Hello,

Our institute lends walking robots to partner laboratories, which use them to study balance, gestures and handling. We need ten full-size two-legged humanoid robots a year, each with 36 driven axes and two five-fingered hands.

The robot walks slowly on level indoor floors between 15 and 30 °C. It must stand on one leg, also with that knee bent by 60 degrees, and hold 1 kg in each hand with the arms stretched out level. It isn't asked to jump.

It should stand no taller than 1,750 mm, so that it hangs free under our gantry's beam, and pass a 900 mm doorway with its arms down. Two people must be able to handle it with the gantry's help, so the mass limit is 75 kg. The gantry has two hooks, 286 mm apart, which need eyes with a 20 mm opening. The robot always works tethered to it.

Power comes from 48 V batteries on board, for half an hour of mixed walking and standing. We want a stop button on the robot and a radio stop. Both must bring the joints to rest before the power is cut (stop category 1 of IEC 60204-1), and letting go of the button must not restart anything.

Our partners do their own repairs. They must be able to change the electronics in a leg without taking its joints apart.

We aim at 90,000 euros a robot for parts and shop work. There is no separate budget for tooling, and laboratories often ask for changes from one batch to the next.

Please send us a concept with its weak points stated openly.

Kind regards,
Head of the robot workshop

**Design reasoning**

**What one leg must carry**

1. **My own mass ceiling is 70 kg, and the estimate is 65 kg.** On one leg, the hip's roll axis carries the body at half the leg spacing, 118 mm. At the permitted 75 kg that is 75 × 9.81 × 0.118 = 87 N m. A knee bent by 60° stands 139 mm off the line from hip to ankle, with about 67 kg above it: 67 × 9.81 × 0.139 = 91 N m. The first uses up the 87 N m at which a size 25 strain wave gear is rated, and the second exceeds it. At 70 kg they fall to 81 and 85 N m.

2. **The legs are short: thigh 300 mm, shin 260 mm.** Scaled up to 1,750 mm of height, the knee's lever would grow to 154 mm, and a 70 kg robot would ask 62 × 9.81 × 0.154 = 94 N m. The robot is therefore 1,584 mm tall.

3. **The leg centres are 236 mm apart.** The encoder caps on the inner sides reach 110 mm from each leg's centre, which leaves 16 mm between them. Wider legs would load the hip roll more.

**Sharing out 36 axes**

4. Legs take 12, waist 1, arms 10, fingers 10 and neck 3. A wrist bend would add two axes, two drives and mass at the arm's end. Five axes an arm can hold and gesture, but setting a hand at any angle takes six. Please tell me which handling tasks need that; they would call for the wrist bend.

**Joints that fit inside a leg**

5. **Motors sit beside the gears and drive them by belts.** A 200 W motor on the hip pitch axis would reach 118 + 88 + 56 + 9 = 271 mm from the middle, and at that height the hanging hand begins at 267 mm. With a belt the large pulley ends at 236 mm. Belts also add a ratio of 66:28 or 42:18, so ordinary servo motors suffice for the torque.

6. **The gears are flangeless, except at the hip yaws.** A flanged size 25 unit is about 107 mm across, and the thigh plate's round end measures 94 mm. The flangeless one is 85 mm. Its maker assembles it to order, which I accept for the slim leg.

7. **Torque is what the motor gives through belt and gear at 72 % efficiency, or what the gear bears.** Peaks are limited by current where the link needs sparing.

| Axis | Motor, gear | Rated / peak, N m |
|---|---|---|
| Hip yaw | 100 W, 121:1 | 33 / 99 |
| Hip roll | 200 W, 160:1 | 86 / 140 |
| Hip pitch | 200 W, 100:1 | 54 / 120 |
| Knee | 400 W, 100:1 | 87 / 160 |
| Ankle pitch | 200 W, 120:1 | 52 / 113 |
| Ankle roll | 100 W, 100:1 | 27 / 70 |
| Shoulder pitch, roll | 110 W, 100:1 | 24 / 65 |

   A size 20 knee, rated 52 N m, would be overloaded. At its peak the ankle pitch can shift the load 113 / (65 × 9.81) = 177 mm forward, past the toe at 162 mm.

8. **Each leg hangs on one bearing at the hip yaw.** A step at 1.3 g tilts it with 1.3 × 81 = 105 N m. The flangeless size 20 bears 91 N m, so I take a hat-type unit for 187 N m. Roll and pitch together at their limits give √(140² + 120²) = 184 N m. A stumble asks for a second bearing and a taller pelvis, as the weak points explain.

9. **Roll and pitch cross in one point at hip and ankle.** A milled rectangular tube holds the pitch output on one side, the roll gear behind, and an axle opposite each. Those axles run in 6804 bearings that float by 0.5 mm each way, because the gear's own bearing locates the joint.

**A frame without tooling**

10. **Leg plates are 10 mm aluminium 7075-T6, milled and pocketed.** They are tied by 8 mm webs of 6061-T6 with dowels. Castings would need patterns that the next change makes useless.

11. **Covers are sintered in PA12 or printed in PETG, mostly with 2.5 mm walls.** There are over forty shapes. At an assumed 5,000 euros a mould, moulding would add 20,000 euros to each of the first ten robots.

**Arms, hands and head**

12. **Shoulders and turning joints have frameless motors on the gear's axis,** since there is no room beside them for a belt. Only the forearm's turning drive is hollow right through, for the hand's lead. The arm's trunk cable loops outside shoulder and elbow. This widens the robot to about 805 mm, which the doorway allows, and saves larger hollow gears.

13. **Each finger has a worm gear motor in its knuckle;** crossed steel tendons bend the outer joints. The worm holds a hooked load without current.

14. **Three bus servos move the neck.** The nodding axis lies 46 mm ahead of the neck's turning axis, so that the chin clears the chest.

**Feet that feel the floor**

15. A six-axis force sensor stands on a four-armed plate over rubber bushes. They are 5 mm thick in a 4.5 mm gap. Rings land on the sole plate after another 0.7 mm, at 24 % squeeze.

**Power, stopping and repair**

16. **Two 48 V packs of 5 Ah hold 480 Wh,** which allows 960 W on average for half an hour.

17. **Button and radio open both channels of a safety relay.** The computer has 0.5 s to bring the joints to rest; then two contactors in series drop out. A restart needs a reset through the contactors' mirror contacts.

18. **All 23 brushless motors use the same driver board.** In the legs the boards sit on trays in windows of the inner plates. One trunk cable with 48 V, 12 V and CAN feeds each limb.

**Making**

- Plates, crosses and yokes: milled from sawn blocks. Pocket corners are rounded for the cutter.
- Trunk plates: 6 mm 6061-T6, laser-cut, then drilled and tapped.
- Housings, caps and axles: turned aluminium, with bearing seats true to their spigots.
- Shafts: 42CrMo4, turned, with ground journals.
- Soles, bushes and thermal pads: laser-cut sheet.
- Bought: gears, motors, belts, bearings, seals, encoders, sensors, batteries, computer, contactors, relay and M8 eyes.

**Assembly**

1. Press bearings and shaft into each input housing; join it to its gear with the O-ring.
2. Fit waist and hip yaw drives to the pelvis plate, then the hip bridges.
3. Build each leg on its outer plates: gears, motors, crosses, axles. Close it with webs and inner plates, then add trays, caps, yokes and foot.
4. Screw the legs' yokes to the hip bridges, lay the legs' cables and fit their covers.
5. Build the trunk on the waist, with batteries, electronics and cables, also those that lead to arms and head, then fit its covers.
6. Add arms, hands, neck and head, with their own cables and covers.
7. Zero hip yaws and waist with a 6 mm pin.

**Check against the brief**

| Target | Verdict |
|---|---|
| 36 axes, two five-fingered hands | Met: 12 + 1 + 10 + 10 + 3 = 36 |
| Slow walk at 15 to 30 °C | To be tested, with the motors' temperatures |
| Height 1,750 mm | Met: 1,584 mm upright, about 1,615 mm with the head bowed |
| 900 mm doorway | Met: about 805 mm over the cable loops |
| Mass 75 kg | To be weighed: 65 kg estimated |
| One leg, knee at 60° | To be tested; the sums above hold up to 70 kg. If it weighs more, the knee needs a larger gear |
| 1 kg a hand, arms level | To be tested. On hooked fingers the load takes up to 1 × 9.81 × 0.726 = 7.1 of the shoulder's 24 N m; the arm's own weight takes most of the rest, and its moment must first be added up from the parts |
| 48 V, half an hour | Voltage met; run time to be tested. The legs should draw about 480 W in a walk |
| Stop category 1, no restart | Provided for in the circuit; to be tested |
| Hooks 286 mm apart | Met: two M8 eyes, 2 × 143 = 286 mm apart, 20 mm opening, 140 kg each |
| Leg electronics | Met for the driver and fuse boards: covers off, then two screws a tray. Joint encoders come out with their caps, the force sensor with the foot. A way out for the roll motors, with their encoders, is still to be worked out |
| 90,000 euros | Not costed: parts and shop hours must be priced before release. Served by no moulds, standard belt-driven motors and one driver board |

**Weak points**

- There are no holding brakes. After a stop the windings are shorted and the robot sinks into its tethers. The jerk as they catch it must be worked out against the eyes' 140 kg, and the tethers' slack set to suit.
- The hip yaw bearing has 3 N m to spare at the combined limits, before the body's weight and any sideways push on the leg are counted, so jumps are ruled out. A stumble could still overload it, because a hard landing drives the gears backwards and no current limit caps that. The need to bear a stumble is therefore missed. Before release each hip yaw needs a second bearing and the taller pelvis that goes with it, for which the height limit leaves room. Still to be worked out are the load of a hard landing, the second bearing's size and distance from the first, a seat that doesn't strain the two against each other, and the pelvis's new height, with the drives and cables that it moves. The model doesn't have these yet.
- The gears' ratings and delivery need confirming with their maker. Ten robots a year take 210 assembled to order, so that output isn't assured yet.
- A knee at its intended 240°/s turns its motor at 40 × 100 × 66/28 = 9,400 rpm, which the motor's maker must confirm: 400 W at 0.64 N m mean only 6,000 rpm. Otherwise it needs a faster winding and, to keep its torque, a driver for more than 15 A. A smaller belt ratio won't do: at 6,000 rpm it would leave 69 N m, too little for the bent knee.
- A pinch is for light things only; the kilogram must hang on hooked fingers.

design.py (build123d, millimetres) builds the pieces and their assembly, and ends with product, the parts list, where each made piece names the folder of its shop programs. Its other words: bodies: what moves as one, the first standing still; joins: how the copies of a body hold; joints: a tree, each at 0 in the pose drawn; couples: gears, screws, belts and cables; cables: drawn only; order: each copy with the way it comes from, and how far; show: about six seconds of the product at work; yearly: how many are made in a year; spec: the ratings, loads, sizes and flows of such a product; drives: what moves each axis; tools: tool points with their payload; balances: it walks, flies, swims or balances. Part 1 of 6:

FILE: design.py
"""It faces -y. Limbs are drawn as left ones, +x outward, each link about its own joint; the right ones are their mirror images."""
import math
from bisect import bisect
from collections import defaultdict, namedtuple
from contextlib import contextmanager
from functools import cache
from itertools import accumulate

from build123d import *


# ---------------------------------------------------------------- Skeleton
ANKLE_Z, SHIN, THIGH, LEG_X = 137, 260, 300, 118
HIP_Z = ANKLE_Z + SHIN + THIGH
PELVIS_Z, PELVIS_T = 842, 16
TRUNK_Y, SHOULDER_Z, SHOULDER_X = 15, 1303, 290
UPPER_ARM, FOREARM, ARM_YAW_DROP = 340, 222, 248
NECK_AXES_Z = 1440  # roll and pitch cross here

POSE = {
    "left shoulder pitch": 2, "left shoulder roll": 11, "left elbow": 10,
    "right shoulder pitch": 76, "right shoulder roll": 15, "right arm yaw": 17, "right elbow": 94,
    "neck yaw": 3, "neck pitch": 6,
    **{f"left {digit}": 12 for digit in ("index", "middle", "ring", "little")},
    **{f"right {digit}": 8 for digit in ("index", "middle", "ring", "little")},
}

# ---------------------------------------------------------------- Screws: ISO 4762 heads, ISO 273 medium holes
Thread = namedtuple("Thread", "pitch clear head key sink")
M = {2: Thread(0.4, 2.4, 3.8, 1.5, 4.4), 2.5: Thread(0.45, 2.9, 4.5, 2, 5.2), 3: Thread(0.5, 3.4, 5.5, 2.5, 6.2), 4: Thread(0.7, 4.5, 7, 3, 7.8),
     5: Thread(0.8, 5.5, 8.5, 4, 9.5), 6: Thread(1, 6.6, 10, 5, 11), 8: Thread(1.25, 9, 13, 6, 14)}
LEAD = 0.5   # lead-in chamfer of seats, spigots and shafts
SLIP = 0.04  # play of a spigot in its seat
TIGHT = 0.008  # interference of a bearing ring: k5 on its shaft, N7 in a turned housing, each against a shoulder
# Shoulder screws with an M5 thread: length of shoulder, of thread and of its relief, height of the head. Fitted ones (ISO 7379) sit in H7 holes.
Shouldered = namedtuple("Shouldered", "shoulder thread relief head")
FITTED_D, FITTED, LOW_HEAD, FITTED_SINK = 6, Shouldered(12, 9.5, 2, 4.5), Shouldered(8, 5, 0, 2.5), 4.7
DOWEL_PLAY, DOWEL_TIGHT, DOWEL_DEPTH = 0.02, 0.01, 6  # ISO 2338 pins: pressed into one piece, a push fit in the other, as deep in each

# ---------------------------------------------------------------- Drives
# Flangeless strain wave units, which the gear's maker assembles to order from two stock parts: a long-cup component set of the high-torque series
# (CSG-2A gears and ratings) and its crossed roller output bearing. The case is no wider than that bearing, and its screws pass through both.
# Ratio, case, its screw circle and dowels, output flange, its screw circle, bore, mass; rated and peak torque and the bearing's tilting moment in N m.
Reducer = namedtuple("Reducer", "size ratio d length case_pcd case_m dowel flange_d out_pcd out_m bore grams rated peak tilt")
R25 = Reducer(25, 100, 85, 46, 76, 4, 4, 58, 42, 6, 60, 1100, 87, 204, 156)
R25_SLOW = R25._replace(ratio=160, peak=229)
R20 = Reducer(20, 120, 70, 38, 62, 4, 4, 48, 34, 5, 46, 650, 52, 113, 91)
R17 = Reducer(17, 100, 62, 37, 55, 3, 3, 42, 29, 4, 43, 460, 31, 70, 64)
R14 = Reducer(14, 100, 55, 34, 49, 3, 0, 36, 25, 3, 38, 320, 10, 36, 41)
# A leg hangs on its hip yaw's bearing alone, which so takes the hip's roll and pitch torque: 184 N m at their limits. That unit is a hat type (SHG-20-120-2SO),
# whose rollers run on a 70 mm circle. Its flexspline is held and its circular spline turns, which gives 121:1 in the input's sense.
YAW = Reducer(20, 121, 90, 29, 84, 3, 0, 70, 62, 3, 52, 810, 52, 113, 187)
YAW_RING, YAW_PILOT, YAW_ROLLERS, YAW_SCREWS, YAW_OUT_SCREWS, YAW_THREAD = 19, 72, (-11, 3.2), 12, 16, 8  # height of the outer ring; z and half diagonal of the rollers
YAW_HUB, YAW_DROP = -14, 16.5  # the input's hub reaches into the hat, where the wave generator lies this much deeper than in a cup
EFFICIENCY = 0.72  # of a reducer with its belt or its shaft seal
FLANGE_PROUD, RECESS, DOWEL_D, CASE_SINK, GENERATOR, CUP_HOLE = 3, 1.5, 3.1, 9, (-10, -3), 11
PLATE, HUB_D, SPIGOT, LID_T, LID_RIM = 10, 28, 2, 2, 3
REACH = PLATE  # from a reducer's case to the far face of a plate that it stands on
SUNK = {R25: 4, R20: 2}  # the long cases lie this deep in the side plates
SHAFT_END_D, SHAFT_FLAT, SHAFT_END, SHAFT_SHOULDER = 8, 3.3, 10, 2.5
BEARINGS = {"6800": (10, 19, 5), "6802": (15, 24, 5), "6804": (20, 32, 7)}
SEALS, SEAL_FLANGE = {"Rotor seal": (17, 23, 3), "Sleeve seal": (9, 13, 3)}, 1.5  # springless lip seals: shaft, seat, width

# Rated and peak torque in N m; the largest motor's peak is that at its driver's 30 A.
Motor = namedtuple("Motor", "watts d length grams rated peak")
M50, M100 = Motor(50, 36, 30, 160, 0.08, 0.24), Motor(100, 40, 40, 290, 0.16, 0.48)
M200, M400 = Motor(200, 40, 56, 420, 0.32, 0.96), Motor(400, 48, 80, 780, 0.64, 1.28)
MOTOR_PCD, MOTOR_PILOT, MOTOR_SHAFT_D, MOTOR_SHAFT, MOTOR_ENCODER = 30, 22, 6, 27, 9
MOTOR_PLATE, MOTOR_PLATE_T, MOTOR_PLATE_PITCH, TENSION = 54, 5, 42, 4
STATOR_D, STATOR_BORE, ROTOR_D, CAN_D, CAN_FLANGE, CAN_LIP, CAN_ENCODER_PITCH, CAN_LEAD, CAN_LEAD_D = 38, 24, 17, 42, 4, (2, 3), 34, 15.5, 4.5
FRAMELESS = {R17: Motor(110, STATOR_D, 26, 135, 0.34, 0.9), R14: Motor(40, STATOR_D, 12, 55, 0.11, 0.33)}  # length with the end turns
CAN_ROOM = {R17: 31, R14: 16}
CAN_L = {r: room + 13 for r, room in CAN_ROOM.items()}
SHAFT_ENCODER_T, ENCODER_HUB_D, GUIDE_T = 6, 19, 2
ROTOR_BORE, HOLLOW_END_D, HOLLOW_FLAT, SLEEVE_D, SLEEVE_BORE, SLEEVE_L = 10, 14, 6.3, 9, 8, 80

BELT_PITCH, BELT_W, BELT_T = 3, 10, 1.6  # HTD 3M
BIG_TEETH, ROLL_TEETH, MOTOR_TEETH, ROLL_MOTOR_TEETH = 66, 42, 28, 18
PULLEY_WEB, SET_SCREW_Z = 14, 15
BELT_OFF = {BIG_TEETH: 14, ROLL_TEETH: 5}  # from the reach to the belt

OPENING_D, STUB_PCD, STUB_FLANGE_D, STUB_FLANGE_T, BEARING_LIP, BEARING_FLOAT = 54, 63, 72, 5, 1.5, 0.5
Cap = namedtuple("Cap", "name bearing flange_d pcd screws cup_d length")
LEG_CAP, SHOULDER_CAP, ELBOW_CAP = Cap("Encoder cap", "6804", 58, 50, 3, 39, 22), Cap("Shoulder cap", "6804", 108, 97, 8, 44, 22), Cap("Elbow cap", "6802", 46, 39, 3, 30, 17)
CAP_FLANGE_T, CAP_END, LEAD_OFF, GROMMET_COLLAR = 4, 2, 42, 1.2
ENCODER_D, ENCODER_T, ENCODER_DISC, ENCODER_SEAT = 20, 4, 1.6, 20.1
CABLE_HOLE, LEAD_HOLE = 7, 9  # an encoder's JST SH plug passes both, before the slit grommets go in
DRIVER_L, DRIVER_W, DRIVER_PITCH, BOARD_T, DRIVER_POST, PAD_T = 66, 36, 58, 1.6, 2.5, 1.8
DRIVER_PLUGS = {"bus": (-26.5, 12.5, 19), "motor": (21.5, 0, 19), "sensor": (27.5, 13.5, 6), "hand": (-22, 0, 6)}  # x, y to either side, height with the mating plug
FUSE_BOARD_PLUGS = {"trunk": (14, 0, 24), "outer tap": (-17, 11, 19), "middle tap": (-17, 0, 19)}  # a board of a driver's size, which shares a leg's supply out
TRAY_L, TRAY_W, TRAY_T, TRAY_PITCH = 84, 39, 4, 76

# ---------------------------------------------------------------- Legs
PLATE_X = 78  # inner faces of the side plates
HIP_MOTOR, KNEE_MOTOR, ANKLE_MOTOR, PELVIS_MOTOR, ELBOW_MOTOR = 131, 108, 123, 84, 56  # belt centres
CROSS_X, CROSS_Y, CROSS_ROOM_X, HIP_CROSS_Z, ANKLE_CROSS_Z = 37.5, 44, 28.5, 43, 37
BRACKET_Y, BRACKET_T, BRACKET_X, ROLL_MOTOR_OFF = 9, 8, 33, 23
YOKE_FRONT, YOKE_RISE, YOKE_STEP, YOKE_SCREWS = 58, 92, 2, (-22, 22)
HIP_YOKE_HALF, ANKLE_YOKE_HALF = 32, 42
WEB_T, WEB_FRONT, WEB_REAR, WEB_END, WEB_CORNER, WEB_DOWEL, WEB_DOWEL_D, COVER_SCREW_X = 8, -52, 44, 9, 4.5, 18, 4, 66
# Webs between the side plates: piece, y of its middle, z of its top, height.
THIGH_WEBS = [("Long web", WEB_FRONT, -98, 138), ("Middle web", WEB_REAR, -104, 97)]
SHIN_WEBS = [("Middle web", WEB_FRONT, -78, 97), ("Short web", WEB_REAR, -143, 36)]
KNEE_WEB_Z, KNEE_WEB_T, KNEE_WEB_SCREWS, CHEEK_SCREWS = -78, 12, (-41, -20), (-19, 0, 19)
THIGH_DRIVERS, THIGH_FUSES, SHIN_DRIVERS = [(-24, -126), (19, -126), (-24, -212)], (19, -212), [(-24, -146), (19, -173)]
LEG_HALF, LEG_EDGE, LEG_BEVEL, LEG_LIP, WALL, SEAM, COVER_GRIP = 94, 16, 11, 8, 2.5, 0.3, 4
# Outlines seen from the side, as (y, z, radius) of the circles that they wrap, anticlockwise.
THIGH_SKIN = [(0, 0, 58), (-30, -75, 40), (-30, -275, 40), (-4, -THIGH, 56), (30, -110, 40)]
SHIN_SKIN = [(-50, -83, 20), (-30, -215, 40), (0, -SHIN, 56), (40, -160, 30), (-22, -83, 20)]
THIGH_PLATE = [(0, 0, 47), (-38, -85, 20), (-38, -240, 20), (0, -THIGH, 44), (32, -200, 20), (36, -100, 20)]
SHIN_PLATE = [(-50, -80, 8), (-40, -180, 18), (0, -SHIN, 40), (40, -180, 14), (44, -151, 12), (-20, -82, 10)]
CALF_SEAM, THIGH_REAR_SEAMS, THIGH_COVER_LEAN = (-24, -84), (-100, -200), 66
HIP_NOTCH, HIP_NOTCH_DEPTH, HIP_BEVEL, ANKLE_NOTCH, ANKLE_NOTCH_DEPTH = 52, 88, 5, 58, 91
THIGH_VENTS, SHIN_VENTS = ((-36, -22, -8, 8, 22), -108, 70), ((-40, -24, -8, 8), -118, 55)  # y of each slot, their top and length
KNEE_NOTCH, KNEE_NOTCH_FRONT, KNEE_NOTCH_REAR, TONGUE, TONGUE_TOP = 62, 21, 92, 57, 13

FOOT_W, FOOT_L, FOOT_Y, FOOT_R, FOOT_TOP = 176, 280, -22, 26, 22
SOLE_T, SOLE_PLATE_T, BUSH_D, BUSH_T, BUSH_GAP, SENSOR_PLATE_T = 4, 5, 26, 5, 4.5, 5
STOP_D, STOP_BORE, STOP_GAP, SPIDER_T, SPIDER_ROOT = 37, 31, 0.7, 7, 64
SENSOR_D, SENSOR_T, SENSOR_PILOT, SENSOR_TOP_PCD, SENSOR_BOTTOM_PCD = 85, 18, 56, 40, 68
BUSHES = [(x, y) for x in (-50, 50) for y in (-105, 68)]  # under the ball of the foot and the heel
FOOT_SCREWS = [(x, FOOT_Y + y) for x in (-68, 68) for y in (-115, 115)]

# ---------------------------------------------------------------- Pelvis and trunk; the trunk's y counts from the waist axis
PELVIS_HALF, PELVIS_FRONT, PELVIS_REAR, YAW_FLANGE, YAW_BOSS_D, YAW_GRIP = LEG_X + YAW.d / 2, -YAW.d / 2, 130, 6.5, 72, 10
YAW_ZERO, WAIST_ZERO = 50, 53  # a 6 mm pin through these holes holds the joint at zero while its encoder is set
YAW_CASE_Z = PELVIS_Z - YAW_FLANGE
YAW_REACH = PELVIS_Z + PELVIS_T - YAW_CASE_Z
WAIST_CASE_Z = PELVIS_Z + PLATE - SUNK[R25]
BASE_Z, BASE_T = WAIST_CASE_Z + R25.length - RECESS, 12
SHROUD, SHROUD_H, SHROUD_SCREWS, GUARD_SCREWS = 96, 32, [(-40, -40), (40, 40)], [(-44, -8), (44, -8)]
RIB_Y, RIB_T, SHELF_Z, SHELF_T, SHELF_X, DECK_Z, DECK_X, EYE_X, EYE_POST = 48, 6, 988, 8, 152, 1342, 160, 143, 35  # frame
SHOULDER_YOKE = 56  # from the roll axis to the yoke's base
SHOULDER_CASE_X = SHOULDER_X - SHOULDER_YOKE - PLATE + RECESS - R17.length
SHOULDER_PLATE_X = SHOULDER_CASE_X - CAN_FLANGE - PLATE
FRAME_SCREWS = {"base": [(x, BASE_Z + BASE_T / 2) for x in (-44, -15, 15, 44)], "shelf": [(x, SHELF_Z + SHELF_T / 2) for x in (-52, 52)],
                "deck": [(x, DECK_Z + PLATE / 2) for x in (-140, -40, 40, 140)],
                "shoulder": [(x * (SHOULDER_PLATE_X + PLATE / 2), SHOULDER_Z + z) for x in (-1, 1) for z in (-32, 20)]}
BATTERY, BATTERY_X, BATTERY_HOLES = (96, 88, 86), 102, (60, 36)  # the packs slide out under the chest's edge, plugs and all
TRUNK_DRIVERS = [(-40, 1040), (0, 1040), (40, 1040), (-22, 1110), (22, 1110)]
POWER_BOARD, POWER_Z, POWER_POST, FUSE_PEG = (150, 100), 1240, 8, 2.4
POWER_HOLES = [(x, y) for x in (-70, 70) for y in (-45, 45)] + [(-36.5, -45), (36.5, -45), (0, 30)]
MAIN_FUSE_AT, LEG_FUSE_AT, POLE_PITCH = (0, -30), (52, -24), 7.2  # ATO holders and XT60 plugs
POWER_PLUGS = {"leg": (52, -41, 24), "arm": (68, -2, 19), "trunk": (0, -42, 19), "battery": (-21, -41, 24), "contactor": (21, -41, 24), "charge": (36, 1, 19), "resistor": (-58, 41, 20),
               "logic": (-45, 42, 17), "computer": (-21, 42, 17), "neck": (4, 42, 12), "servos": (21, 42, 17), "stop": (36, 42, 17), "radio": (53, 42, 8),
               "relay": (48, 28, 17), "first coil": (42, 16, 8), "second coil": (56, 16, 8)}  # x, y, mated height
RESISTOR, RESISTOR_PITCH, RECEIVER, RECEIVER_AT, RECEIVER_PITCH = (65, 47, 26), 76, (40, 30, 16), (72, 1172), 50
SAFETY_RELAY, RELAY_Z, RELAY_PITCH = (72, 90, 25), 1052, 82
COMPUTER, COMPUTER_Z, VESA = (116, 112, 40), 1252, 75
CONVERTER, CONVERTERS, CONVERTER_PITCH = (54, 38, 20), [(-24, 1060), (24, 1060)], 64
CONTACTOR, CONTACTORS, CONTACTOR_PITCH, IMU, IMU_PITCH = (40, 40, 52), (1160, 1204), 52, (24, 28, 14), 34
PANEL_SCREWS = [(150, 1215), (150, 1292)]  # side panels on the trunk plates
SHIELD_SCREWS, SHIELD_REST = [(-68, 1331), (68, 1331)], (62, 1180)
BACK_SCREWS = [(95, 1215), (95, 1320), (40, 1137)]  # of the left back cover
ABDOMEN_TOP, ABDOMEN_SCREW_X, ABDOMEN_SCREW_Z, POD_SCREWS = 1172, 62, 912, (-30, 30)
SWITCH_Z, SWITCHES, SWITCH_PANEL_Y, SWITCH_HOLE = 1166, (-26, -63, -100), 114, 22.3  # IEC 60947-5-1 panel holes
CLIP_T, CLIP_W = 1, 10  # P-clips
LEG_BUS_D, MAIN_CORE_D = 10, 5.5  # 2 x 4 mm2 with the signal pairs; a single core of 6 mm2

# Rows of the sculpted shells: z, x0, x1, y0, y1, fullness (2 is an ellipse).
CHEST = [(z, -x, x, y0, y1, 3.4) for z, x, y0, y1 in [(1103, 175, -129, 110), (1125, 194, -150, 120), (1160, 208, -168, 130), (1205, 216, -174, 135), (1255, 218, -166, 135),
                                                       (1300, 217, -150, 130), (1338, 212, -124, 116), (1362, 203, -92, 96), (1377, 182, -60, 72), (1384, 140, -40, 52)]]
SHIELD = [(0, 1178, 0), (36, 1178, 20), (95, 1156, 50), (186, 1190, 55), (188, 1420, 0)]  # half outlines from the front: x, z, corner radius
BACK = [(0, 1090, 0), (164, 1090, 0), (164, 1420, 0)]
ARCH, ARCH_X, SIDE_SEAM = [(0, 1163, 0), (38, 1163, 20), (84, 1130, 30), (122, 1096, 0)], 56, -8  # seams either side of the arch
COLLAR, COLLAR_W, TRIM = [(0, 1247, 0), (42, 1247, 25), (102, 1288, 40), (108, 1420, 0)], 16, 2
BIB_LEAN, SHIELD_LEAN = 10, (30, 0, 30)
NECK_HOLE, SHOULDER_HOLE, CHEST_LAMP = 96, 72, (72, 9, 1271)
ABDOMEN_Z, ABDOMEN_REAR = 920, 0.72
# Half sections of the abdomen at its bottom and top: edge of the belly plate, of the blue strip, of the flank.
ABDOMEN = {ABDOMEN_Z: [(50, -102), (63, -97), (82, -80)], ABDOMEN_TOP + 10: [(73, -146), (86, -141), (117, -113)]}
POD_TOP, POD_BOTTOM, POD_BEVEL = 1104, (946, 982), (6, 12)
# Half sections of a battery pod at its bottom and top: edge of the abdomen, of the front, of the corner's facet.
POD = {POD_BOTTOM[0]: [(88, 86), (146, 63), (161, 47)], POD_TOP: [(109, 104), (152, 80), (177, 52)]}

# ---------------------------------------------------------------- Arms
SHOULDER_R, BARREL_R, BARREL_REAR, BARREL_DROP, SHOULDER_BASE_H, SHOULDER_SCREWS = 55, 42, 26, 62, 90, (-30, 30)
BARREL_GROOVES, GROOVE_W, GROOVE_DEPTH, GROOVE_FROM, GROOVE_SAW = range(-38, 21, 7), 3, 2.5, 14, 40  # y of each groove; from this angle over the top
BARREL_HOLE, BARREL_HOLE_AT = 20, (-12, -15)
BARREL_FLAT = 0.3  # a land on each side, on which the grooves run out
CAP_INNER_PCD, CAP_JACK_PCD, CAP_JACK_ANGLE = 52, 86, 30
RAIL_X, RAIL_T, RAIL_W, RAIL_SCREW_Y = 30, 5, 36, 12.5
# Rails: z of the upper rows of screws, of the lower row, of the boards' middles on the outer and the inner rail, of the two shell screws, of the junction box.
Rail = namedtuple("Rail", "name top bottom boards shell junction")
UPPER_RAIL = Rail("Upper arm rail", (-42, -56), -ARM_YAW_DROP + R14.length + CAN_FLANGE + PLATE / 2, (-97, -146), (-84, -190), -146)
FORE_RAIL = Rail("Forearm rail", (-46,), -FOREARM + R14.length + CAN_FLANGE + PLATE / 2, (-110, -90), (-72, -165), -135)
SHELL_SCREW_Y, JUNCTION, JUNCTION_PITCH, LOOP_D, LOOP_NOTCH = 11, (22, 24, 11), 14, 10, (14, 52)
FORK_X, FORK_HALF, FORK_R, FORK_SCREWS = 33, 22, 29, (-14, 14)
FORK_TOP = UPPER_ARM - ARM_YAW_DROP + RECESS
ELBOW_BLOCK_X, ELBOW_BLOCK_R, ELBOW_PIN_D = -20, 22, 12
UPPER_SKIN = [(z, -x, x, -y, y, 3) for z, x, y in [(-244, 45, 44), (-190, 48, 49), (-130, 52, 54), (-85, 52, 53), (-66, 47, 47)]]
FORE_SKIN = [(z, -x, x, -y, y, 3) for z, x, y in [(-217, 46, 45), (-170, 51, 51), (-110, 54, 56), (-62, 51, 53), (-38, 48, 47)]]
PAD_W, PAD_L, PAD_FLOOR, PAD_TOP, UPPER_PAD_Z, FORE_PAD_Z = 86, 120, 36, 66, -140, -124
WRIST_D, WRIST_T, WRIST_RING, WRIST_RING_L, WRIST_RIM = 56, 12, 40, 14, 6
SPANNER_HOLES, SPANNER_D, SPANNER_DEPTH = 8, 3.4, 4
PALM_END, PALM_HOLLOW, THUMB_ROOT, FINGER_X, FINGER_PITCH = -112, -80, (-16, -50), 20, 20
THUMB_LEAN, THUMB_TURN = 15, 55  # straight, it lets the index finger pass; bent, it swings in under its tip for a pinch
PALM = [(PALM_END, -14, 33, -45, 45, 4.5), (-80, -23, 33, -43, 43, 4), (-45, -23, 28, -33, 33, 3), (-26, -23, 24, -25, 25, 2.2), (1 - WRIST_T, -23, 23, -23, 23, 2)]
THENAR = [(PALM_END - 1, -26, -1, -62, -38, 4), (-86, -24.5, 8, -61.5, -26, 3.4), (-58, -21, 14, -45, -8, 2.6), (-32, -14, 12, -22, 0, 2.2)]
KNUCKLE, PHALANGES, FINGER_W, FINGER_T, FINGER_MOTOR, FINGER_MOTOR_L, FINGER_SCREW = 10, (42, 27, 26), 18.6, 16, 12, 40, 16
FINGER_TORQUE, SERVO_TORQUE = (0.15, 0.45), (1, 3)  # rated and peak of finger motors and neck servos, N m
TONGUE_W, FINGER_CONTROLLER, FINGER_CONTROLLER_Z, PALM_RIB = 10, (22, 20, 5), -46, 9
# One pair of tendons crosses in the first phalanx (0) and one in the middle phalanx (1): steel rope 7 x 19 that breaks at 250 N, and takes 98 N when 10 N push on a fingertip
TENDON_D, TENDON_SLOT, TENDON_LANES, TENDON_GUIDE = 0.6, 1.2, (3.3, -1.1), 3
TENDON_WRAPS = (FINGER_MOTOR / 2 + TENDON_D / 2, FINGER_T / 2 - 0.1)  # radii of the tendons at the knuckle and at the outer joints
FERRULE, FERRULE_AT, FERRULE_WRAP, FERRULE_RUN = (2.5, 3), (7.4, 20), 45, 14  # its size; x, z of its seat in the palm; angle and length of its slot in the first phalanx
ADJUSTER, ADJUSTER_WRAP, ADJUSTER_RUN = (2.8, 5), 55, 8

# ---------------------------------------------------------------- Neck and head
SERVO, SERVO_NOSE, SERVO_HOLES, HORN_D, HORN_T, HORN_PCD = (46.5, 28.5, 34), 11.25, [(x, y) for x in (-8, -30) for y in (-9, 9)], 20.5, 2, 14
NECK_Z = DECK_Z + PLATE + SERVO[2] + HORN_T
NECK_ROLL_Y, NECK_PITCH_AT, POST_T = -12, (17, -46), 8  # the head nods about a point near its chin, which so clears the chest
NECK_D, NECK_T, NECK_WALL, HEAD_DECK_Z, HEAD_DECK_T, HEAD_DECK = 100, 6, 5, 1527, 8, (96, 100)
COLLAR_HOLE, COLLAR_HOLE_X = 12, 30  # the head's two cables pass the collar here
HEAD = [(z, -x, x, y0, y1, 3) for z, x, y0, y1 in [(1394, 54, -87, 53), (1415, 62, -93, 65), (1455, 76, -96, 89), (1495, 85, -94, 102), (1530, 84, -87, 101),
                                                    (1557, 76, -72, 87), (1575, 61, -49, 65), (1584, 38, -23, 39)]]
VISOR, VISOR_Y, VISOR_FOCUS = [(0, 1418, 0), (53, 1418, 4), (106, 1523, 30), (118, 1595, 0)], (-125, -3), 65  # its sides meet at the focus, square to the shell
BEZEL = [(-125, 1416), (-71, 1416), (-27, 1515), (19, 1595), (-125, 1595)]  # from the side
BEZEL_GROOVES, BEZEL_GROOVE = (5, 11, 17), (1.6, 0.8)  # distances from its rear edge; width and depth
JAW = [(-78, 1399), (-35, 1402), (100, 1439)]  # the lower edge rises to the nape, so that the head tilts
HELMET_SEAM, HEAD_LEAN, EAR, EAR_D, EAR_X, VISOR_LAMP = -15, -15, (25, 1477), 72, (78, 99), (118, 9, 1517)
HEAD_SCREW_X, FACE_SCREWS, HEAD_ARM_Y, CAMERA, CAMERA_Y, CAMERA_PITCH = 36, (0, 24), -11, (70, 22, 24), -38, 45
LIGHT_BOARD, LIGHT_PITCH, LIGHT_POST, LIGHT_PLUG = (84, 18), 50, 4, (36, -5)


# ================================================================ Sketches and features
UP, DOWN, OUT, IN, BACKWARD, FORWARD = (0, 0, 1), (0, 0, -1), (1, 0, 0), (-1, 0, 0), (0, 1, 0), (0, -1, 0)
ON_TOP, BENEATH = (Align.CENTER, Align.CENTER, Align.MIN), (Align.CENTER, Align.CENTER, Align.MAX)
CENTRE, ORIGIN, FLIP, HALF_TURN = [(0, 0)], Location(), Rot(180, 0, 0), Rot(0, 0, 180)


def frame(origin, z=UP, x=None):
    """A place on a face: z points out of it. Unless given, x is the model's x, or y on a face that looks along x."""
    return Location(Plane(origin, x_dir=x or (BACKWARD if z[0] else OUT), z_dir=z))


def normal(at):
    return tuple(Plane(at).z_dir)


def rise(z):
    return Pos(0, 0, z)


def ring_of(pcd, count, start=0):
    return [(pcd / 2 * math.cos(a), pcd / 2 * math.sin(a)) for a in (math.radians(start + 360 * k / count) for k in range(count))]


def grid_of(x, y):
    return [(i * x / 2, j * y / 2) for i in (-1, 1) for j in (-1, 1)]


def pair(pitch):
    return [(-pitch / 2, 0), (pitch / 2, 0)]


def wrapped(circles, inset=0.0):
    """The face inside a band drawn anticlockwise round circles (x, y, radius)."""
    circles = [(Vector(x, y), r - inset) for x, y, r in circles]
    normals = []
    for (a, ra), (b, rb) in zip(circles, circles[1:] + circles[:1]):
        normals.append(math.atan2((b - a).Y, (b - a).X) - math.acos((ra - rb) / (b - a).length))
    on = lambda k, angle: circles[k][0] + Vector(math.cos(angle), math.sin(angle)) * circles[k][1]
    edges = []
    for k, leave in enumerate(normals):
        sweep = (leave - normals[k - 1]) % math.tau
        edges += [Edge.make_three_point_arc(on(k, leave - sweep), on(k, leave - sweep / 2), on(k, leave)), Edge.make_line(on(k, leave), on((k + 1) % len(circles), leave))]
    return Face(Wire(edges))


def outline(corners, radius=0):
    """A polygon of corners (x, y) or (x, y, radius)."""
    with BuildSketch(mode=Mode.PRIVATE) as sketch:
        points = [c[:2] for c in corners]
        area = sum(a[0] * b[1] - a[1] * b[0] for a, b in zip(points, points[1:] + points[:1]))
        Polygon(*points[::1 if area > 0 else -1], align=None)
        for c in corners:
            if r := c[2] if len(c) > 2 else radius:
                fillet(sketch.vertices().sort_by_distance((c[0], c[1], 0))[0], r)
    return sketch.face()


def both_halves(half):
    """Corners of a symmetric outline, from those of its +x half."""
    half = [c for c in half if c[0]]
    return half + [(-c[0], *c[1:]) for c in half[::-1]]


def oblong(x0, x1, y0, y1, radius=0):
    return outline([(x0, y0), (x1, y0), (x1, y1), (x0, y1)], radius)


def slot(a, b, d):
    return wrapped([(*a, d / 2), (*b, d / 2)])


def prism(face, axis, start, end):
    """A face drawn in (y, z), (x, z) or (x, y), run along axis "x", "y" or "z"."""
    plane, way = {"x": (Plane.YZ, Vector(OUT)), "y": (Plane.XZ, Vector(BACKWARD)), "z": (Plane.XY, Vector(UP))}[axis]
    return Solid.extrude(Pos(way * start) * (plane * face), way * (end - start))


def pad(face, axis, start, end):
    add(prism(face, axis, start, end))


def pocket(face, axis, start, end):
    add(prism(face, axis, start, end), mode=Mode.SUBTRACT)


def turned(profile, mode=Mode.ADD):
    """Revolves corners (diameter, z) or (diameter, z, chamfer) about z."""
    points = []
    for before, c, after in zip(profile[-1:] + profile, profile, profile[1:] + profile[:1]):
        here = Vector(c[0] / 2, c[1])
        points += [here + (Vector(n[0] / 2, n[1]) - here).normalized() * c[2] for n in (before, after)] if len(c) > 2 else [here]
    revolve(Plane.XZ * Face(Wire.make_polygon(points)), Axis.Z, mode=mode)


def holes(at, points, d, depth, mode=Mode.SUBTRACT):
    with Locations(*[at * Pos(*p) for p in points]):
        Cylinder(d / 2, depth, align=BENEATH, mode=mode)


def bosses(at, points, d, height):
    holes(at * rise(height), points, d, height, Mode.ADD)


def tapped(at, points, m, depth, through=False):
    """Threads at their major diameter; a blind one is drilled three pitches deeper."""
    holes(at, points, m, depth)
    if not through:
        holes(at, points, m - M[m].pitch, depth + 3 * M[m].pitch)


def cleared(at, points, m, depth, sink=0):
    holes(at, points, M[m].clear, depth)
    if sink:
        holes(at, points, M[m].sink, sink)


def countersunk(at, points, m, depth):
    """For ISO 10642 heads."""
    holes(at, points, M[m].clear, depth)
    with Locations(*[at * Pos(*p) for p in points]):
        Cone(m / 2, 1.12 * m, 0.62 * m, align=BENEATH, mode=Mode.SUBTRACT)


def fitted(at, points, grip):
    """Takes fitted screws that come through grip of plate: reamed for the shoulder, which doesn't bottom, then tapped."""
    depth = FITTED.shoulder - grip + 0.5
    holes(at, points, FITTED_D, depth)
    holes(at, points, FITTED_D - 0.2, depth + 0.6)
    tapped(at, points, 5, depth + FITTED.thread + 1)


def reamed(at, points, d, depth, through=False):
    """For a dowel; a blind hole is drilled a little deeper than it is reamed."""
    holes(at, points, d, depth)
    if not through:
        holes(at, points, round(d - 0.2, 1), depth + 1.2)


def slotted(at, points, d, depth):
    """Holes drawn out along x, to slacken and tension a belt."""
    add([at * prism(slot((x - TENSION / 2, y), (x + TENSION / 2, y), d), "z", -depth, 0) for x, y in points], mode=Mode.SUBTRACT)


def seat(at, d, depth):
    """An H7 bore with its lead-in."""
    holes(at, CENTRE, d, depth)
    with Locations(at):
        Cone(d / 2, d / 2 + LEAD, LEAD, align=BENEATH, mode=Mode.SUBTRACT)


def flat(at_x, z0, z1):
    pocket(oblong(at_x, 20, -20, 20), "z", z0, z1)


def flatted_bore(d, at_x, z0, z1):
    add(Solid.make_cylinder(d / 2, z1 - z0, Plane.XY.offset(z0)) & prism(oblong(-20, at_x, -20, 20), "z", z0, z1), mode=Mode.SUBTRACT)


def mirrored(shape):
    with BuildPart() as right:
        add(shape)
        mirror(about=Plane.YZ, mode=Mode.REPLACE)
    return right.part


# ---------------------------------------------------------------- Interfaces that many links share
def case_points(r):
    return ring_of(r.case_pcd, YAW_SCREWS, 180 / YAW_SCREWS) if r is YAW else ring_of(r.case_pcd, 6)


def case_dowels(r):
    """Two dowels pass a case's torque to its link. The hip's cross is too narrow for them to stand at its sides."""
    return ring_of(r.case_pcd, 2, 30 if r is R25_SLOW else 90) if r.dowel else []


def dowel_holes(r):
    """The dowels' places in a left and a right link."""
    return sorted({(round(x, 3), round(way * y, 3)) for x, y in case_dowels(r) for way in (-1, 1)})


def out_points(r):
    return ring_of(r.out_pcd, YAW_OUT_SCREWS if r is YAW else 6)


def dowel_point(r):
    return [(0, r.out_pcd / 2), (0, -r.out_pcd / 2)]


MOTOR_POINTS, STUB_POINTS = ring_of(MOTOR_PCD, 3, 60), ring_of(STUB_PCD, 4, 45)
MOTOR_PLATE_POINTS = grid_of(MOTOR_PLATE_PITCH, MOTOR_PLATE_PITCH)
OUT_GRIP = 7  # metal under the heads of an output flange's screws


def case_seat(case, r, flange=0, hub=HUB_D, thickness=PLATE, through=True):
    """Bore, threads and dowel holes for a reducer whose case face lies at case: on a housing's flange, or else on the link itself, with the housing's lid in a recess."""
    face, recess = case * rise(flange) * FLIP, 0 if flange else LID_T
    if recess:
        holes(case, CENTRE, r.d + 0.6, PELVIS_T)
        holes(face, CENTRE, r.bore + 2 * LID_RIM, recess)
    seat(face * rise(-recess), hub, thickness - recess)
    tapped(face, case_points(r), r.case_m, thickness if through else PLATE + 0.5, through)
    if r.dowel:
        reamed(face, dowel_holes(r), r.dowel + DOWEL_PLAY, thickness if through else DOWEL_DEPTH + 0.5, through)


def output_seat(output, r, thickness=PLATE):
    """Recess, dowel holes and screw holes for an output flange; output's z points at the reducer."""
    seat(output * rise(RECESS), r.flange_d, RECESS)
    holes(output, dowel_point(r), DOWEL_D, 4)
    cleared(output * rise(RECESS - thickness) * FLIP, out_points(r), r.out_m, thickness, thickness - RECESS - OUT_GRIP)


def motor_seat(case, motor, centres, reach, thickness=PLATE):
    """The motor passes through the link's plate, whose far face is at reach, and hangs on a slotted plate of its own."""
    face = case * Pos(centres, 0, reach)
    slotted(face, CENTRE, motor.d + 1, thickness)
    tapped(face, MOTOR_PLATE_POINTS, 4, thickness, through=True)


def motor_slots(face, thickness):
    """For a motor that stands on face and slides on its own screws."""
    slotted(face * rise(2), CENTRE, MOTOR_PILOT + 0.1, 2)
    slotted(face * rise(thickness), CENTRE, 2 * MOTOR_SHAFT_D, thickness)
    slotted(face * rise(thickness), MOTOR_POINTS, M[3].clear, thickness)


def stub_seat(face, depth=PLATE):
    seat(face, OPENING_D, depth)
    tapped(face, STUB_POINTS, 4, depth, through=True)


def cap_points(cap):
    return ring_of(cap.pcd, cap.screws) + ring_of(CAP_INNER_PCD, 2, 90) * (cap is SHOULDER_CAP)


def bearing_seat(face, cap):
    """The outer ring floats between a lip and the cap's spigot: the reducer's own bearing locates the joint."""
    outside = BEARINGS[cap.bearing][1]
    seat(face, outside, PLATE - BEARING_LIP + BEARING_FLOAT)
    holes(face, CENTRE, outside - 3, PLATE)
    tapped(face, cap_points(cap), 3, PLATE, through=True)


# ---------------------------------------------------------------- Sculpted bodies
def section(z, x0, x1, y0, y1, fullness):
    """A superellipse, as one smooth closed curve."""
    bent = lambda v: math.copysign(abs(v) ** (2 / fullness), v)
    fine = [Vector((x0 + x1) / 2 + (x1 - x0) / 2 * bent(math.sin(t)), (y0 + y1) / 2 + (y1 - y0) / 2 * bent(math.cos(t)), z) for t in (k * math.tau / 800 for k in range(801))]
    run = [0, *accumulate((b - a).length for a, b in zip(fine, fine[1:]))]
    spots = [(bisect(run, s := run[-1] * (k + 0.3) / 28) - 1, s) for k in range(28)]
    points = [fine[i] + (fine[i + 1] - fine[i]) * ((s - run[i]) / (run[i + 1] - run[i])) for i, s in spots]
    return Wire([Edge.make_spline(points, periodic=True, parameters=list(range(29)))])


def even(rows, count):
    """Rows at even steps, on curves that pass through the given ones and never overshoot them."""
    steps = [math.hypot(b[0] - a[0], max(abs(v - u) for u, v in zip(a[1:5], b[1:5]))) for a, b in zip(rows, rows[1:])]
    rates = [[(v - u) / h for u, v in zip(a, b)] for a, b, h in zip(rows, rows[1:], steps)]
    slopes = [rates[0], *([2 * p * q / (p + q) if p * q > 0 else 0 for p, q in zip(a, b)] for a, b in zip(rates, rates[1:])), rates[-1]]
    out = []
    for i in range(count):
        s, k = i * sum(steps) / (count - 1), 0
        while k < len(steps) - 1 and s > steps[k]:
            s, k = s - steps[k], k + 1
        t, h = s / steps[k], steps[k]
        out.append([(1 + 2 * t) * (1 - t) ** 2 * a + t * (1 - t) ** 2 * h * p + t * t * (3 - 2 * t) * b + t * t * (t - 1) * h * q for a, b, p, q in zip(rows[k], rows[k + 1], slopes[k], slopes[k + 1])])
    return out


@cache
def lofted(rows, inset, count):
    rows = even(rows, count)
    out = []
    for k, r in enumerate(rows):
        a, b = rows[max(k - 1, 0)], rows[min(k + 1, count - 1)]
        leans = [math.atan2((b[i] - a[i]) * (1 if i % 2 else -1), b[0] - a[0]) for i in range(1, 5)]
        lift = -math.sin(min(leans, key=abs))
        out.append(section(r[0] + inset * lift, *(r[i] + inset * (1 if i % 2 else -1) * (1 + lift * math.sin(lean)) / math.cos(lean) for i, lean in zip(range(1, 5), leans)), r[5]))
    return Solid.make_loft(out)


def body(rows, inset=0.0, count=12):
    """A smooth solid through the rows, its sides moved in by inset."""
    return lofted(tuple(rows), inset, count)


def between(z0, z1):
    return Solid.make_box(1000, 1000, z1 - z0, Plane((-500, -500, z0)))


# ================================================================ Bought parts
def hex_socket(across, top, depth):
    pocket(Face(Wire.make_polygon(ring_of(across / math.cos(math.pi / 6), 6))), "z", top - depth, top)


def socket(at, width=10, height=6):
    """A keyed recess for a plug."""
    add(at * prism(outline(both_halves([(width / 2, -height / 2), (0.35 * width, height / 2)])), "z", -2, 1), mode=Mode.SUBTRACT)


def motor_socket(motor):
    return frame((15, 0, -motor.length - MOTOR_ENCODER / 2), OUT)


ENCODER_SOCKET, SENSOR_SOCKET = frame((-13, 0, SHAFT_ENCODER_T / 2), IN), frame((-SENSOR_D / 2, 0, 11), IN)
SERVO_SOCKETS = [frame((-24, way * SERVO[1] / 2, -24), (0, way, 0)) for way in (-1, 1)]
JUNCTION_SOCKETS = [frame((x * JUNCTION[0] / 2, y * JUNCTION[1] / 2, JUNCTION[2] / 2), (x, y, 0)) for x, y in ((0, -1), (0, 1), (1, 0))]
BATTERY_SOCKETS = [frame((0, y, BATTERY[2])) for y in (-28, 4)]
COMPUTER_SOCKETS = [frame((way * COMPUTER[0] / 2, y, 16), (way, 0, 0)) for way, y in ((-1, 0), (1, -20), (1, 20))]
PANEL_SOCKETS = [frame((0, way * 9.5, -32), (0, way, 0)) for way in (-1, 1)]
CONVERTER_SOCKET, CAMERA_SOCKET = frame((CONVERTER[0] / 2, 0, 13), OUT), frame((-16, CAMERA[1] / 2, 12), BACKWARD)
IMU_SOCKET, RESISTOR_SOCKET, RECEIVER_SOCKET, RELAY_SOCKET = (rise(unit[2]) for unit in (IMU, RESISTOR, RECEIVER, SAFETY_RELAY))
CONTACTOR_SOCKETS = [Pos(x, y, CONTACTOR[2]) for x, y in ((-9, -9), (9, -9), (0, 8))]  # both main terminals; coil and mirror contact


@cache
def make_screw(standard, m, length):
    """Origin under the head; a countersunk or set screw's at its top."""
    tip = [(0, -length), (m, -length)]  # without chamfers
    with BuildPart() as screw:
        if standard == "ISO4762":
            turned(tip + [(m, 0), (M[m].head, 0), (M[m].head, m), (0, m)])
            hex_socket(M[m].key, m, 0.55 * m)
        elif standard == "ISO7380":
            turned(tip + [(m, 0), (1.9 * m, 0), (1.5 * m, 0.35 * m), (0.8 * m, 0.55 * m), (0, 0.55 * m)])
            hex_socket(0.6 * m, 0.55 * m, 0.35 * m)
        elif standard == "ISO10642":
            turned(tip + [(m, -0.62 * m), (2.24 * m, 0), (0, 0)])
            hex_socket(0.6 * m, 0, 0.4 * m)
        elif standard == "ISO4026":
            turned(tip + [(m, 0), (0, 0)])
            hex_socket(0.5 * m, 0, 0.5 * m)
        else:
            turned([(0, -length), (0.6, -length), (m, 0.8 * m - length), (m, 0), (1.9 * m, 0), (1.9 * m, 0.45 * m), (1.25 * m, 0.83 * m), (0, 0.83 * m)])
    return screw.part


def make_shoulder_screw(size):
    """Origin under the head."""
    end = -size.shoulder - size.thread
    with BuildPart() as screw:
        turned([(0, end), (5, end), (5, -size.shoulder), (FITTED_D - 0.02, -size.shoulder), (FITTED_D - 0.02, 0), (10, 0), (10, size.head), (0, size.head)])
        hex_socket(3, size.head, 2)
    return screw.part


@cache
def make_bearing_ring(code, inner):
    bore, outside, width = BEARINGS[code]
    race = bore + 0.32 * (outside - bore)
    a, b = (bore, race) if inner else (race + 0.5, outside)
    with BuildPart() as ring:
        turned([(a, 0), (b, 0), (b, width), (a, width)])
    return ring.part


def make_o_ring(bore):
    """A 1 mm cord round that bore, drawn as it is before its groove squeezes it."""
    d = bore + 3
    with BuildPart() as ring:
        turned([(d - 1, -0.5, 0.3), (d + 1, -0.5, 0.3), (d + 1, 0.5, 0.3), (d - 1, 0.5, 0.3)])  # eight-sided section
    return ring.part


def o_ring_groove(bore, z=0, depth=-0.8):
    """Corners of its groove in a face at z."""
    return [(bore + 1.8, z), (bore + 1.8, z + depth), (bore + 4.6, z + depth), (bore + 4.6, z)]


def make_shaft_seal(shaft, outside, width):
    """Its rubber case is tight in the seat, and its lip tight on the shaft."""
    with BuildPart() as seal:
        turned([(shaft + 0.8, 0), (outside + 0.1, 0, 0.3), (outside + 0.1, width, 0.3), (shaft + 0.8, width), (shaft - 0.2, width / 2)])  # solid section
    return seal.part


def raceway(r, grow):
    """Section of the crossed rollers between case and output."""
    z, half = YAW_ROLLERS if r is YAW else (7.5 - r.length, 1.6)
    d, half = r.flange_d + 0.2, half + grow
    return [(d - 2 * half, z), (d, z - half), (d + 2 * half, z), (d, z + half)]


def make_reducer_case(r):
    """Circular spline and the output bearing's outer ring. Origin on the input face; the output looks to -z."""
    end, step = FLANGE_PROUD - r.length, 12 - r.length
    with BuildPart() as case:
        turned([(r.bore, 0, LEAD), *o_ring_groove(r.bore), (r.d, 0, LEAD), (r.d, end, LEAD), (r.flange_d + 0.4, end), (r.flange_d + 0.4, step), (r.bore, step)])
        turned(raceway(r, 0), Mode.SUBTRACT)
        holes(ORIGIN, case_points(r), M[r.case_m].clear, r.length)
        holes(rise(end) * FLIP, case_points(r), r.d - r.case_pcd + 1.5, CASE_SINK)
        if r.dowel:
            holes(ORIGIN, dowel_holes(r), r.dowel - DOWEL_TIGHT, DOWEL_DEPTH)
    return case.part


def make_flexspline(r):
    """The cup with the output flange, which is the output bearing's inner ring."""
    floor, cup = 12.3 - r.length, r.bore - 0.6
    with BuildPart() as spline:
        turned([(CUP_HOLE, -r.length), (r.flange_d - SLIP, -r.length, LEAD), (r.flange_d - SLIP, floor), (cup, floor), (cup, -2.5), (cup - 1.6, -2.5), (cup - 1.6, floor + 1.5), (CUP_HOLE, floor + 1.5)])
        turned(raceway(r, 0.15), Mode.SUBTRACT)
        holes(rise(-r.length) * FLIP, out_points(r), r.out_m, 11)
        bosses(rise(-r.length) * FLIP, dowel_point(r), 3, 3)
    return spline.part


def make_yaw_hat():
    """The flexspline with its brim, which is fast to the bearing's outer ring. Origin on the input face; the output looks to -z."""
    r, brim = YAW, -SPIGOT - 0.5
    cup, end = r.bore - 0.6, SPIGOT + 0.5 - r.length
    with BuildPart() as hat:
        turned([(YAW_PILOT, 0, LEAD), *o_ring_groove(YAW_PILOT), (r.d, 0, LEAD), (r.d, -YAW_RING, LEAD), (r.flange_d + 0.4, -YAW_RING), (r.flange_d + 0.4, brim - 1),
                (cup, brim - 1), (cup, end), (cup - 1.6, end), (cup - 1.6, brim), (YAW_PILOT, brim)])
        turned(raceway(r, 0), Mode.SUBTRACT)
        cleared(ORIGIN, case_points(r), r.case_m, YAW_RING)
    return hat.part


def make_yaw_output_ring():
    """The circular spline, which is fast to the bearing's inner ring."""
    r, top = YAW, -SPIGOT - 2.5
    with BuildPart() as ring:
        turned([(r.bore, -r.length, LEAD), *o_ring_groove(r.bore, -r.length, 0.8), (r.flange_d - SLIP, -r.length, LEAD), (r.flange_d - SLIP, top), (r.bore, top)])
        turned(raceway(r, 0.15), Mode.SUBTRACT)
        holes(rise(-r.length) * FLIP, out_points(r), r.out_m, YAW_THREAD)
    return ring.part


def make_crossed_rollers(r):
    with BuildPart() as rollers:
        turned(raceway(r, 0))
    return rollers.part


def make_wave_generator(r, d=SHAFT_END_D, at_x=SHAFT_FLAT):
    low, high = GENERATOR
    rim = r.bore - 2.6
    with BuildPart() as generator:
        turned([(0, low), (rim, low, LEAD), (rim, high, LEAD), (rim - 12, high), (rim - 12, high - 2), (d + 6, high - 2), (d + 6, high), (0, high)])
        flatted_bore(d + 0.02, at_x + 0.02, low, high)
    return generator.part


def make_motor_case(motor):
    """Origin on the flange; the encoder is the smaller step at the back, with a keyed socket."""
    end = -motor.length
    with BuildPart() as case:
        turned([(6.4, 1.5), (MOTOR_PILOT - SLIP, 1.5, LEAD), (MOTOR_PILOT - SLIP, 0), (motor.d, 0, 1), (motor.d, end, 1), (30, end), (30, end - MOTOR_ENCODER, 1), (0, end - MOTOR_ENCODER),
                (0, end - 5), (6.4, end - 5), (6.4, end + 5), (21, end + 5), (21, -7), (6.4, -7)])
        holes(ORIGIN, MOTOR_POINTS, 3, 6.5)
        socket(motor_socket(motor))
    return case.part


def make_motor_rotor(motor):
    end = -motor.length
    with BuildPart() as rotor:
        turned([(0, MOTOR_SHAFT), (MOTOR_SHAFT_D, MOTOR_SHAFT, 0.3), (MOTOR_SHAFT_D, -7.3), (20.4, -7.3), (20.4, end + 5.3), (MOTOR_SHAFT_D, end + 5.3), (MOTOR_SHAFT_D, end - 4), (0, end - 4)])
        flat(MOTOR_SHAFT_D / 2 - 0.5, 6, MOTOR_SHAFT)
    return rotor.part


def make_stator(r):
    with BuildPart() as stator:
        turned([(STATOR_BORE, 0), (STATOR_D, 0, LEAD), (STATOR_D, -FRAMELESS[r].length, LEAD), (STATOR_BORE, -FRAMELESS[r].length)])
    return stator.part


def make_magnet_rotor(r):
    with BuildPart() as rotor:
        turned([(ROTOR_D, 0), (STATOR_BORE - 0.8, 0), (STATOR_BORE - 0.8, 3 - FRAMELESS[r].length), (ROTOR_D, 3 - FRAMELESS[r].length)])
    return rotor.part


def encoder_plate(thickness, bore):
    (_, y), _ = CAN_ENCODER_POINTS
    pad(wrapped([(0, -y, 3.5), (1, 0, 12), (0, y, 3.5), (-1, 0, 12)]), "z", 0, thickness)
    holes(rise(thickness), CENTRE, bore, thickness)
    cleared(rise(thickness), CAN_ENCODER_POINTS, 2.5, thickness)


def make_shaft_encoder():
    with BuildPart() as encoder:
        encoder_plate(SHAFT_ENCODER_T, ENCODER_HUB_D + 0.4)
        socket(ENCODER_SOCKET, 7, 3.5)
    return encoder.part


def make_shaft_encoder_hub():
    """The encoder's code ring, which turns with the rotor shaft."""
    return make_tube(ENCODER_HUB_D, BEARINGS["6802"][0] + SLIP, SHAFT_ENCODER_T - 1.5)


CAN_ENCODER_POINTS = ring_of(CAN_ENCODER_PITCH, 2, 90)


def make_joint_encoder():
    with BuildPart() as encoder:
        turned([(0, 0), (ENCODER_D, 0), (ENCODER_D, -ENCODER_DISC), (9, -ENCODER_DISC), (9, -ENCODER_T), (0, -ENCODER_T)])
    return encoder.part

def make_magnet():
    with BuildPart() as magnet:
        Cylinder(3, 3, align=ON_TOP)
    return magnet.part


def pulley_d(teeth):
    return teeth * BELT_PITCH / math.pi - 0.76


def toothed_rim(teeth, start, flanged):
    """Teeth for a belt that begins at start. Only the motor's pulley has flanges: the belt slides onto the other from the side."""
    d = pulley_d(teeth)
    rim = d + 4 if flanged else d - 2.6
    turned([(0, start - 1.5), (rim, start - 1.5), (rim, start - 0.5), (d, start - 0.5), (d, start + BELT_W + 0.5), (rim, start + BELT_W + 0.5), (rim, start + BELT_W + 1.5), (0, start + BELT_W + 1.5)])
    add([prism(Face(Wire.make_polygon([(d / 2 - 1.2, -0.5), (d / 2 + 0.2, -1), (d / 2 + 0.2, 1), (d / 2 - 1.2, 0.5)])), "z", start - 0.5, start + BELT_W + 0.5).rotate(Axis.Z, 360 * (k + 0.5) / teeth)
         for k in range(teeth)], mode=Mode.SUBTRACT)


def make_reducer_pulley(teeth):
    """Origin on the input shaft's shoulder."""
    start = BELT_OFF[teeth] - SHAFT_SHOULDER
    with BuildPart() as pulley:
        toothed_rim(teeth, start, flanged=False)
        turned([(0, 0), (12.5, 0), (12.5, 1), (0, 1)])
        if teeth == BIG_TEETH:
            turned([(0, 1), (pulley_d(teeth), 1, LEAD), (pulley_d(teeth), start - 1.5), (0, start - 1.5)])
            turned([(20, start + 12), (20, start + 9), (52, start + 9), (54, start + 12)], Mode.SUBTRACT)
            holes(rise(start + 12), CENTRE, 9, start + 12 - PULLEY_WEB)
        flatted_bore(SHAFT_END_D + 0.02, SHAFT_FLAT + 0.02, 0, SHAFT_END + 0.3)
        cleared(rise(PULLEY_WEB), CENTRE, 4, 4)
    return pulley.part


def make_motor_pulley(teeth):
    """Origin at the belt's edge; the hub is beyond the belt."""
    with BuildPart() as pulley:
        toothed_rim(teeth, 0, flanged=True)
        bosses(rise(BELT_W + 1.5), CENTRE, 18, 7)
        holes(rise(20), CENTRE, MOTOR_SHAFT_D + 0.02, 22)
        holes(frame((9, 0, SET_SCREW_Z), OUT), CENTRE, 3, 8)
    return pulley.part


def belt_length(teeth, motor_teeth, centres):
    a, b = (t * BELT_PITCH / math.tau for t in (teeth, motor_teeth))
    return BELT_PITCH * round((2 * centres + math.pi * (a + b) + (a - b) ** 2 / centres) / BELT_PITCH)


def make_belt(teeth, motor_teeth, centres):
    wheels = [(0, 0, pulley_d(teeth) / 2), (centres, 0, pulley_d(motor_teeth) / 2)]
    with BuildPart() as belt:
        pad(wrapped(wheels, -BELT_T), "z", 0, BELT_W)
        pocket(wrapped(wheels, -0.03), "z", 0, BELT_W)
    return belt.part


def make_force_sensor():
    with BuildPart() as sensor:
        turned([(0, 0), (SENSOR_D, 0, 1), (SENSOR_D, SENSOR_T - 2, 1), (SENSOR_PILOT - SLIP, SENSOR_T - 2), (SENSOR_PILOT - SLIP, SENSOR_T, LEAD), (0, SENSOR_T)])
        holes(rise(SENSOR_T), ring_of(SENSOR_TOP_PCD, 4, 45), 5, 10)
        holes(FLIP, ring_of(SENSOR_BOTTOM_PCD, 4), 5, 10)
        socket(SENSOR_SOCKET, 8, 5)
    return sensor.part


def make_servo_case():
    """Origin on the horn's face."""
    length, width, height = SERVO
    with BuildPart() as case:
        pad(oblong(SERVO_NOSE - length, SERVO_NOSE, -width / 2, width / 2, 3), "z", -HORN_T - height, -HORN_T)
        holes(rise(-HORN_T), CENTRE, HORN_D + 0.4, 4.2)
        holes(rise(-HORN_T - height) * FLIP, SERVO_HOLES, 2.5, 6)
        for place in SERVO_SOCKETS:
            socket(place)
    return case.part


def make_servo_horn():
    with BuildPart() as horn:
        Cylinder(HORN_D / 2, HORN_T + 4, align=BENEATH)
        holes(ORIGIN, HORN_POINTS, 2.5, 5.5)
    return horn.part


HORN_POINTS = ring_of(HORN_PCD, 4, 45)
FINGER_MOTOR_FACES = [frame((x * FINGER_MOTOR / 2, y * FINGER_MOTOR / 2, FINGER_SCREW), (x, y, 0)) for x, y in ((-1, 0), (1, 0))]


def make_grommet(hole, length, bore):
    with BuildPart() as grommet:
        turned([(bore, -length), (hole + 0.1, -length, 0.4), (hole + 0.1, 0), (hole + 2, 0), (hole + 2, GROMMET_COLLAR, 0.4), (bore, GROMMET_COLLAR)])
    return grommet.part


def clip_eye(d):
    """Where a cable of that diameter lies in its P-clip, as (y, z) from the screw."""
    return d / 2 + CLIP_T + 5, d / 2 + CLIP_T


def make_cable_clip(d):
    """Origin under its screw; the cable runs along x."""
    y, z = clip_eye(d)
    with BuildPart() as clip:
        pad(Face(Wire.make_circle(z, Plane((y, z, 0)))), "x", -CLIP_W / 2, CLIP_W / 2)
        pad(oblong(-5, y, 0, 2 * CLIP_T), "x", -CLIP_W / 2, CLIP_W / 2)
        holes(frame((CLIP_W / 2, y, z), OUT), CENTRE, d, CLIP_W)
        cleared(rise(2 * CLIP_T), CENTRE, 4, 2 * CLIP_T)
    return clip.part


def make_tube(d, bore, length):
    with BuildPart() as tube:
        turned([(bore, 0), (d, 0), (d, length), (bore, length)])
    return tube.part


def make_finger_motor_case():
    half = FINGER_MOTOR / 2
    with BuildPart() as case:
        pad(wrapped([(0, 0, half), (half - 0.5, FINGER_MOTOR_L - half - 0.5, 0.5), (0.5 - half, FINGER_MOTOR_L - half - 0.5, 0.5)]), "y", -half, half)
        holes(frame((0, half, 0), BACKWARD), CENTRE, 7.2, FINGER_MOTOR)
        for face in FINGER_MOTOR_FACES:
            holes(face, CENTRE, 2, 4)
    return case.part


def make_finger_motor_hub():
    with BuildPart() as hub:
        Cylinder(3.5, FINGER_MOTOR + 0.2, rotation=(90, 0, 0))
        Box(3.02, 20, 3.02, mode=Mode.SUBTRACT)
    return hub.part


def make_finger_key():
    with BuildPart() as key:
        Box(3, 18, 3)
    return key.part


def make_tendon_adjuster():
    """A slotted sleeve nut on the stud that is swaged to a tendon's end. Origin on its seat."""
    d, length = ADJUSTER
    with BuildPart() as nut:
        turned([(TENDON_D, 0), (d, 0, 0.2), (d, length, 0.2), (0, length), (0, length - 2), (TENDON_D, length - 2)])
        pocket(oblong(-d, d, -0.25, 0.25), "z", length - 0.8, length)
    return nut.part


def make_pin(d, length):
    with BuildPart() as pin:
        turned([(0, 0), (d, 0, d / 10), (d, length, d / 10), (0, length)])
    return pin.part


def make_box_unit(size, sockets=(), threads=(), m=3, lugs=()):
    """A boxed unit on z = 0, with threads in its underside or lugs 3 thick."""
    x, y, z = size
    with BuildPart() as unit:
        pad(oblong(-x / 2, x / 2, -y / 2, y / 2, min(x, y) / 10), "z", 0, z)
        chamfer(unit.edges().group_by(Axis.Z)[-1], 0.8)
        for place in sockets:
            socket(place, 14, 8)
        if threads:
            holes(FLIP, threads, m, 8)
        if lugs:
            pad(slot(*lugs, 10), "z", 0, 3)
            holes(rise(z + 3), lugs, M[m].sink + 1, z)
            cleared(rise(3), lugs, m, 3)
    return unit.part


def make_computer():
    x, y, z = COMPUTER
    with BuildPart() as computer:
        add(make_box_unit(COMPUTER, COMPUTER_SOCKETS, grid_of(VESA, VESA), 4))
        turned([(20, z), (20, z - 8), (60, z - 8), (60, z)], Mode.SUBTRACT)
        add([prism(oblong(-x, x, v - 1.5, v + 1.5), "z", z - 8, z) for v in (-48, -42, -36, 36, 42, 48)], mode=Mode.SUBTRACT)
    return computer.part


def make_panel_part(head):
    """A 22 mm panel switch or socket; head lists its corners above the panel."""
    with BuildPart() as part:
        turned([(0, -42), (19, -42), (19, -14), (22, -14), (22, 0), *head, (0, head[-1][1])])
        for place in PANEL_SOCKETS:
            socket(place, 10, 8)
    return part.part


def make_panel_nut():
    with BuildPart() as nut:
        pad(Face(Wire.make_polygon(ring_of(30, 6))), "z", 0, 4)
        holes(rise(4), CENTRE, 22, 4)
    return nut.part


def make_eye_bolt():
    """DIN 580, M8."""
    with BuildPart() as eye:
        turned([(0, -13), (8, -13, 1), (8, 0), (20, 0), (20, 3), (13, 7), (0, 7)])
        with Locations((0, 0, 18)):
            Torus(14, 4, rotation=(90, 0, 0))
    return eye.part


# ================================================================ Machined pieces
# ---------------------------------------------------------------- Drives
def input_hub(start, reach):
    """Corners of a hub from its tip, through the seats of two 6800 bearings, to its other face at start."""
    _, ring, width = BEARINGS["6800"]
    outside, tip = ring - TIGHT, reach + 2
    return [(HUB_D - SLIP, tip, LEAD), (outside, tip, LEAD), (outside, tip - width), (16, tip - width), (16, start + width), (outside, start + width), (outside, start, LEAD)]


def input_housing(r):
    """Closes the reducer, centres it in the link's plate and carries the input shaft. Its lid is clamped between case and plate."""
    lid = r.bore + 2 * LID_RIM - 0.4
    with BuildPart() as housing:
        turned([*input_hub(-SPIGOT, REACH), (r.bore - SLIP, -SPIGOT, LEAD), (r.bore - SLIP, 0), (lid, 0), (lid, LID_T, 0.3), (HUB_D - SLIP, LID_T)])
    return housing.part


def make_input_housing_25():
    return input_housing(R25)


def make_input_housing_20():
    return input_housing(R20)


def make_input_housing_17():
    return input_housing(R17)


def make_input_housing_14():
    return input_housing(R14)
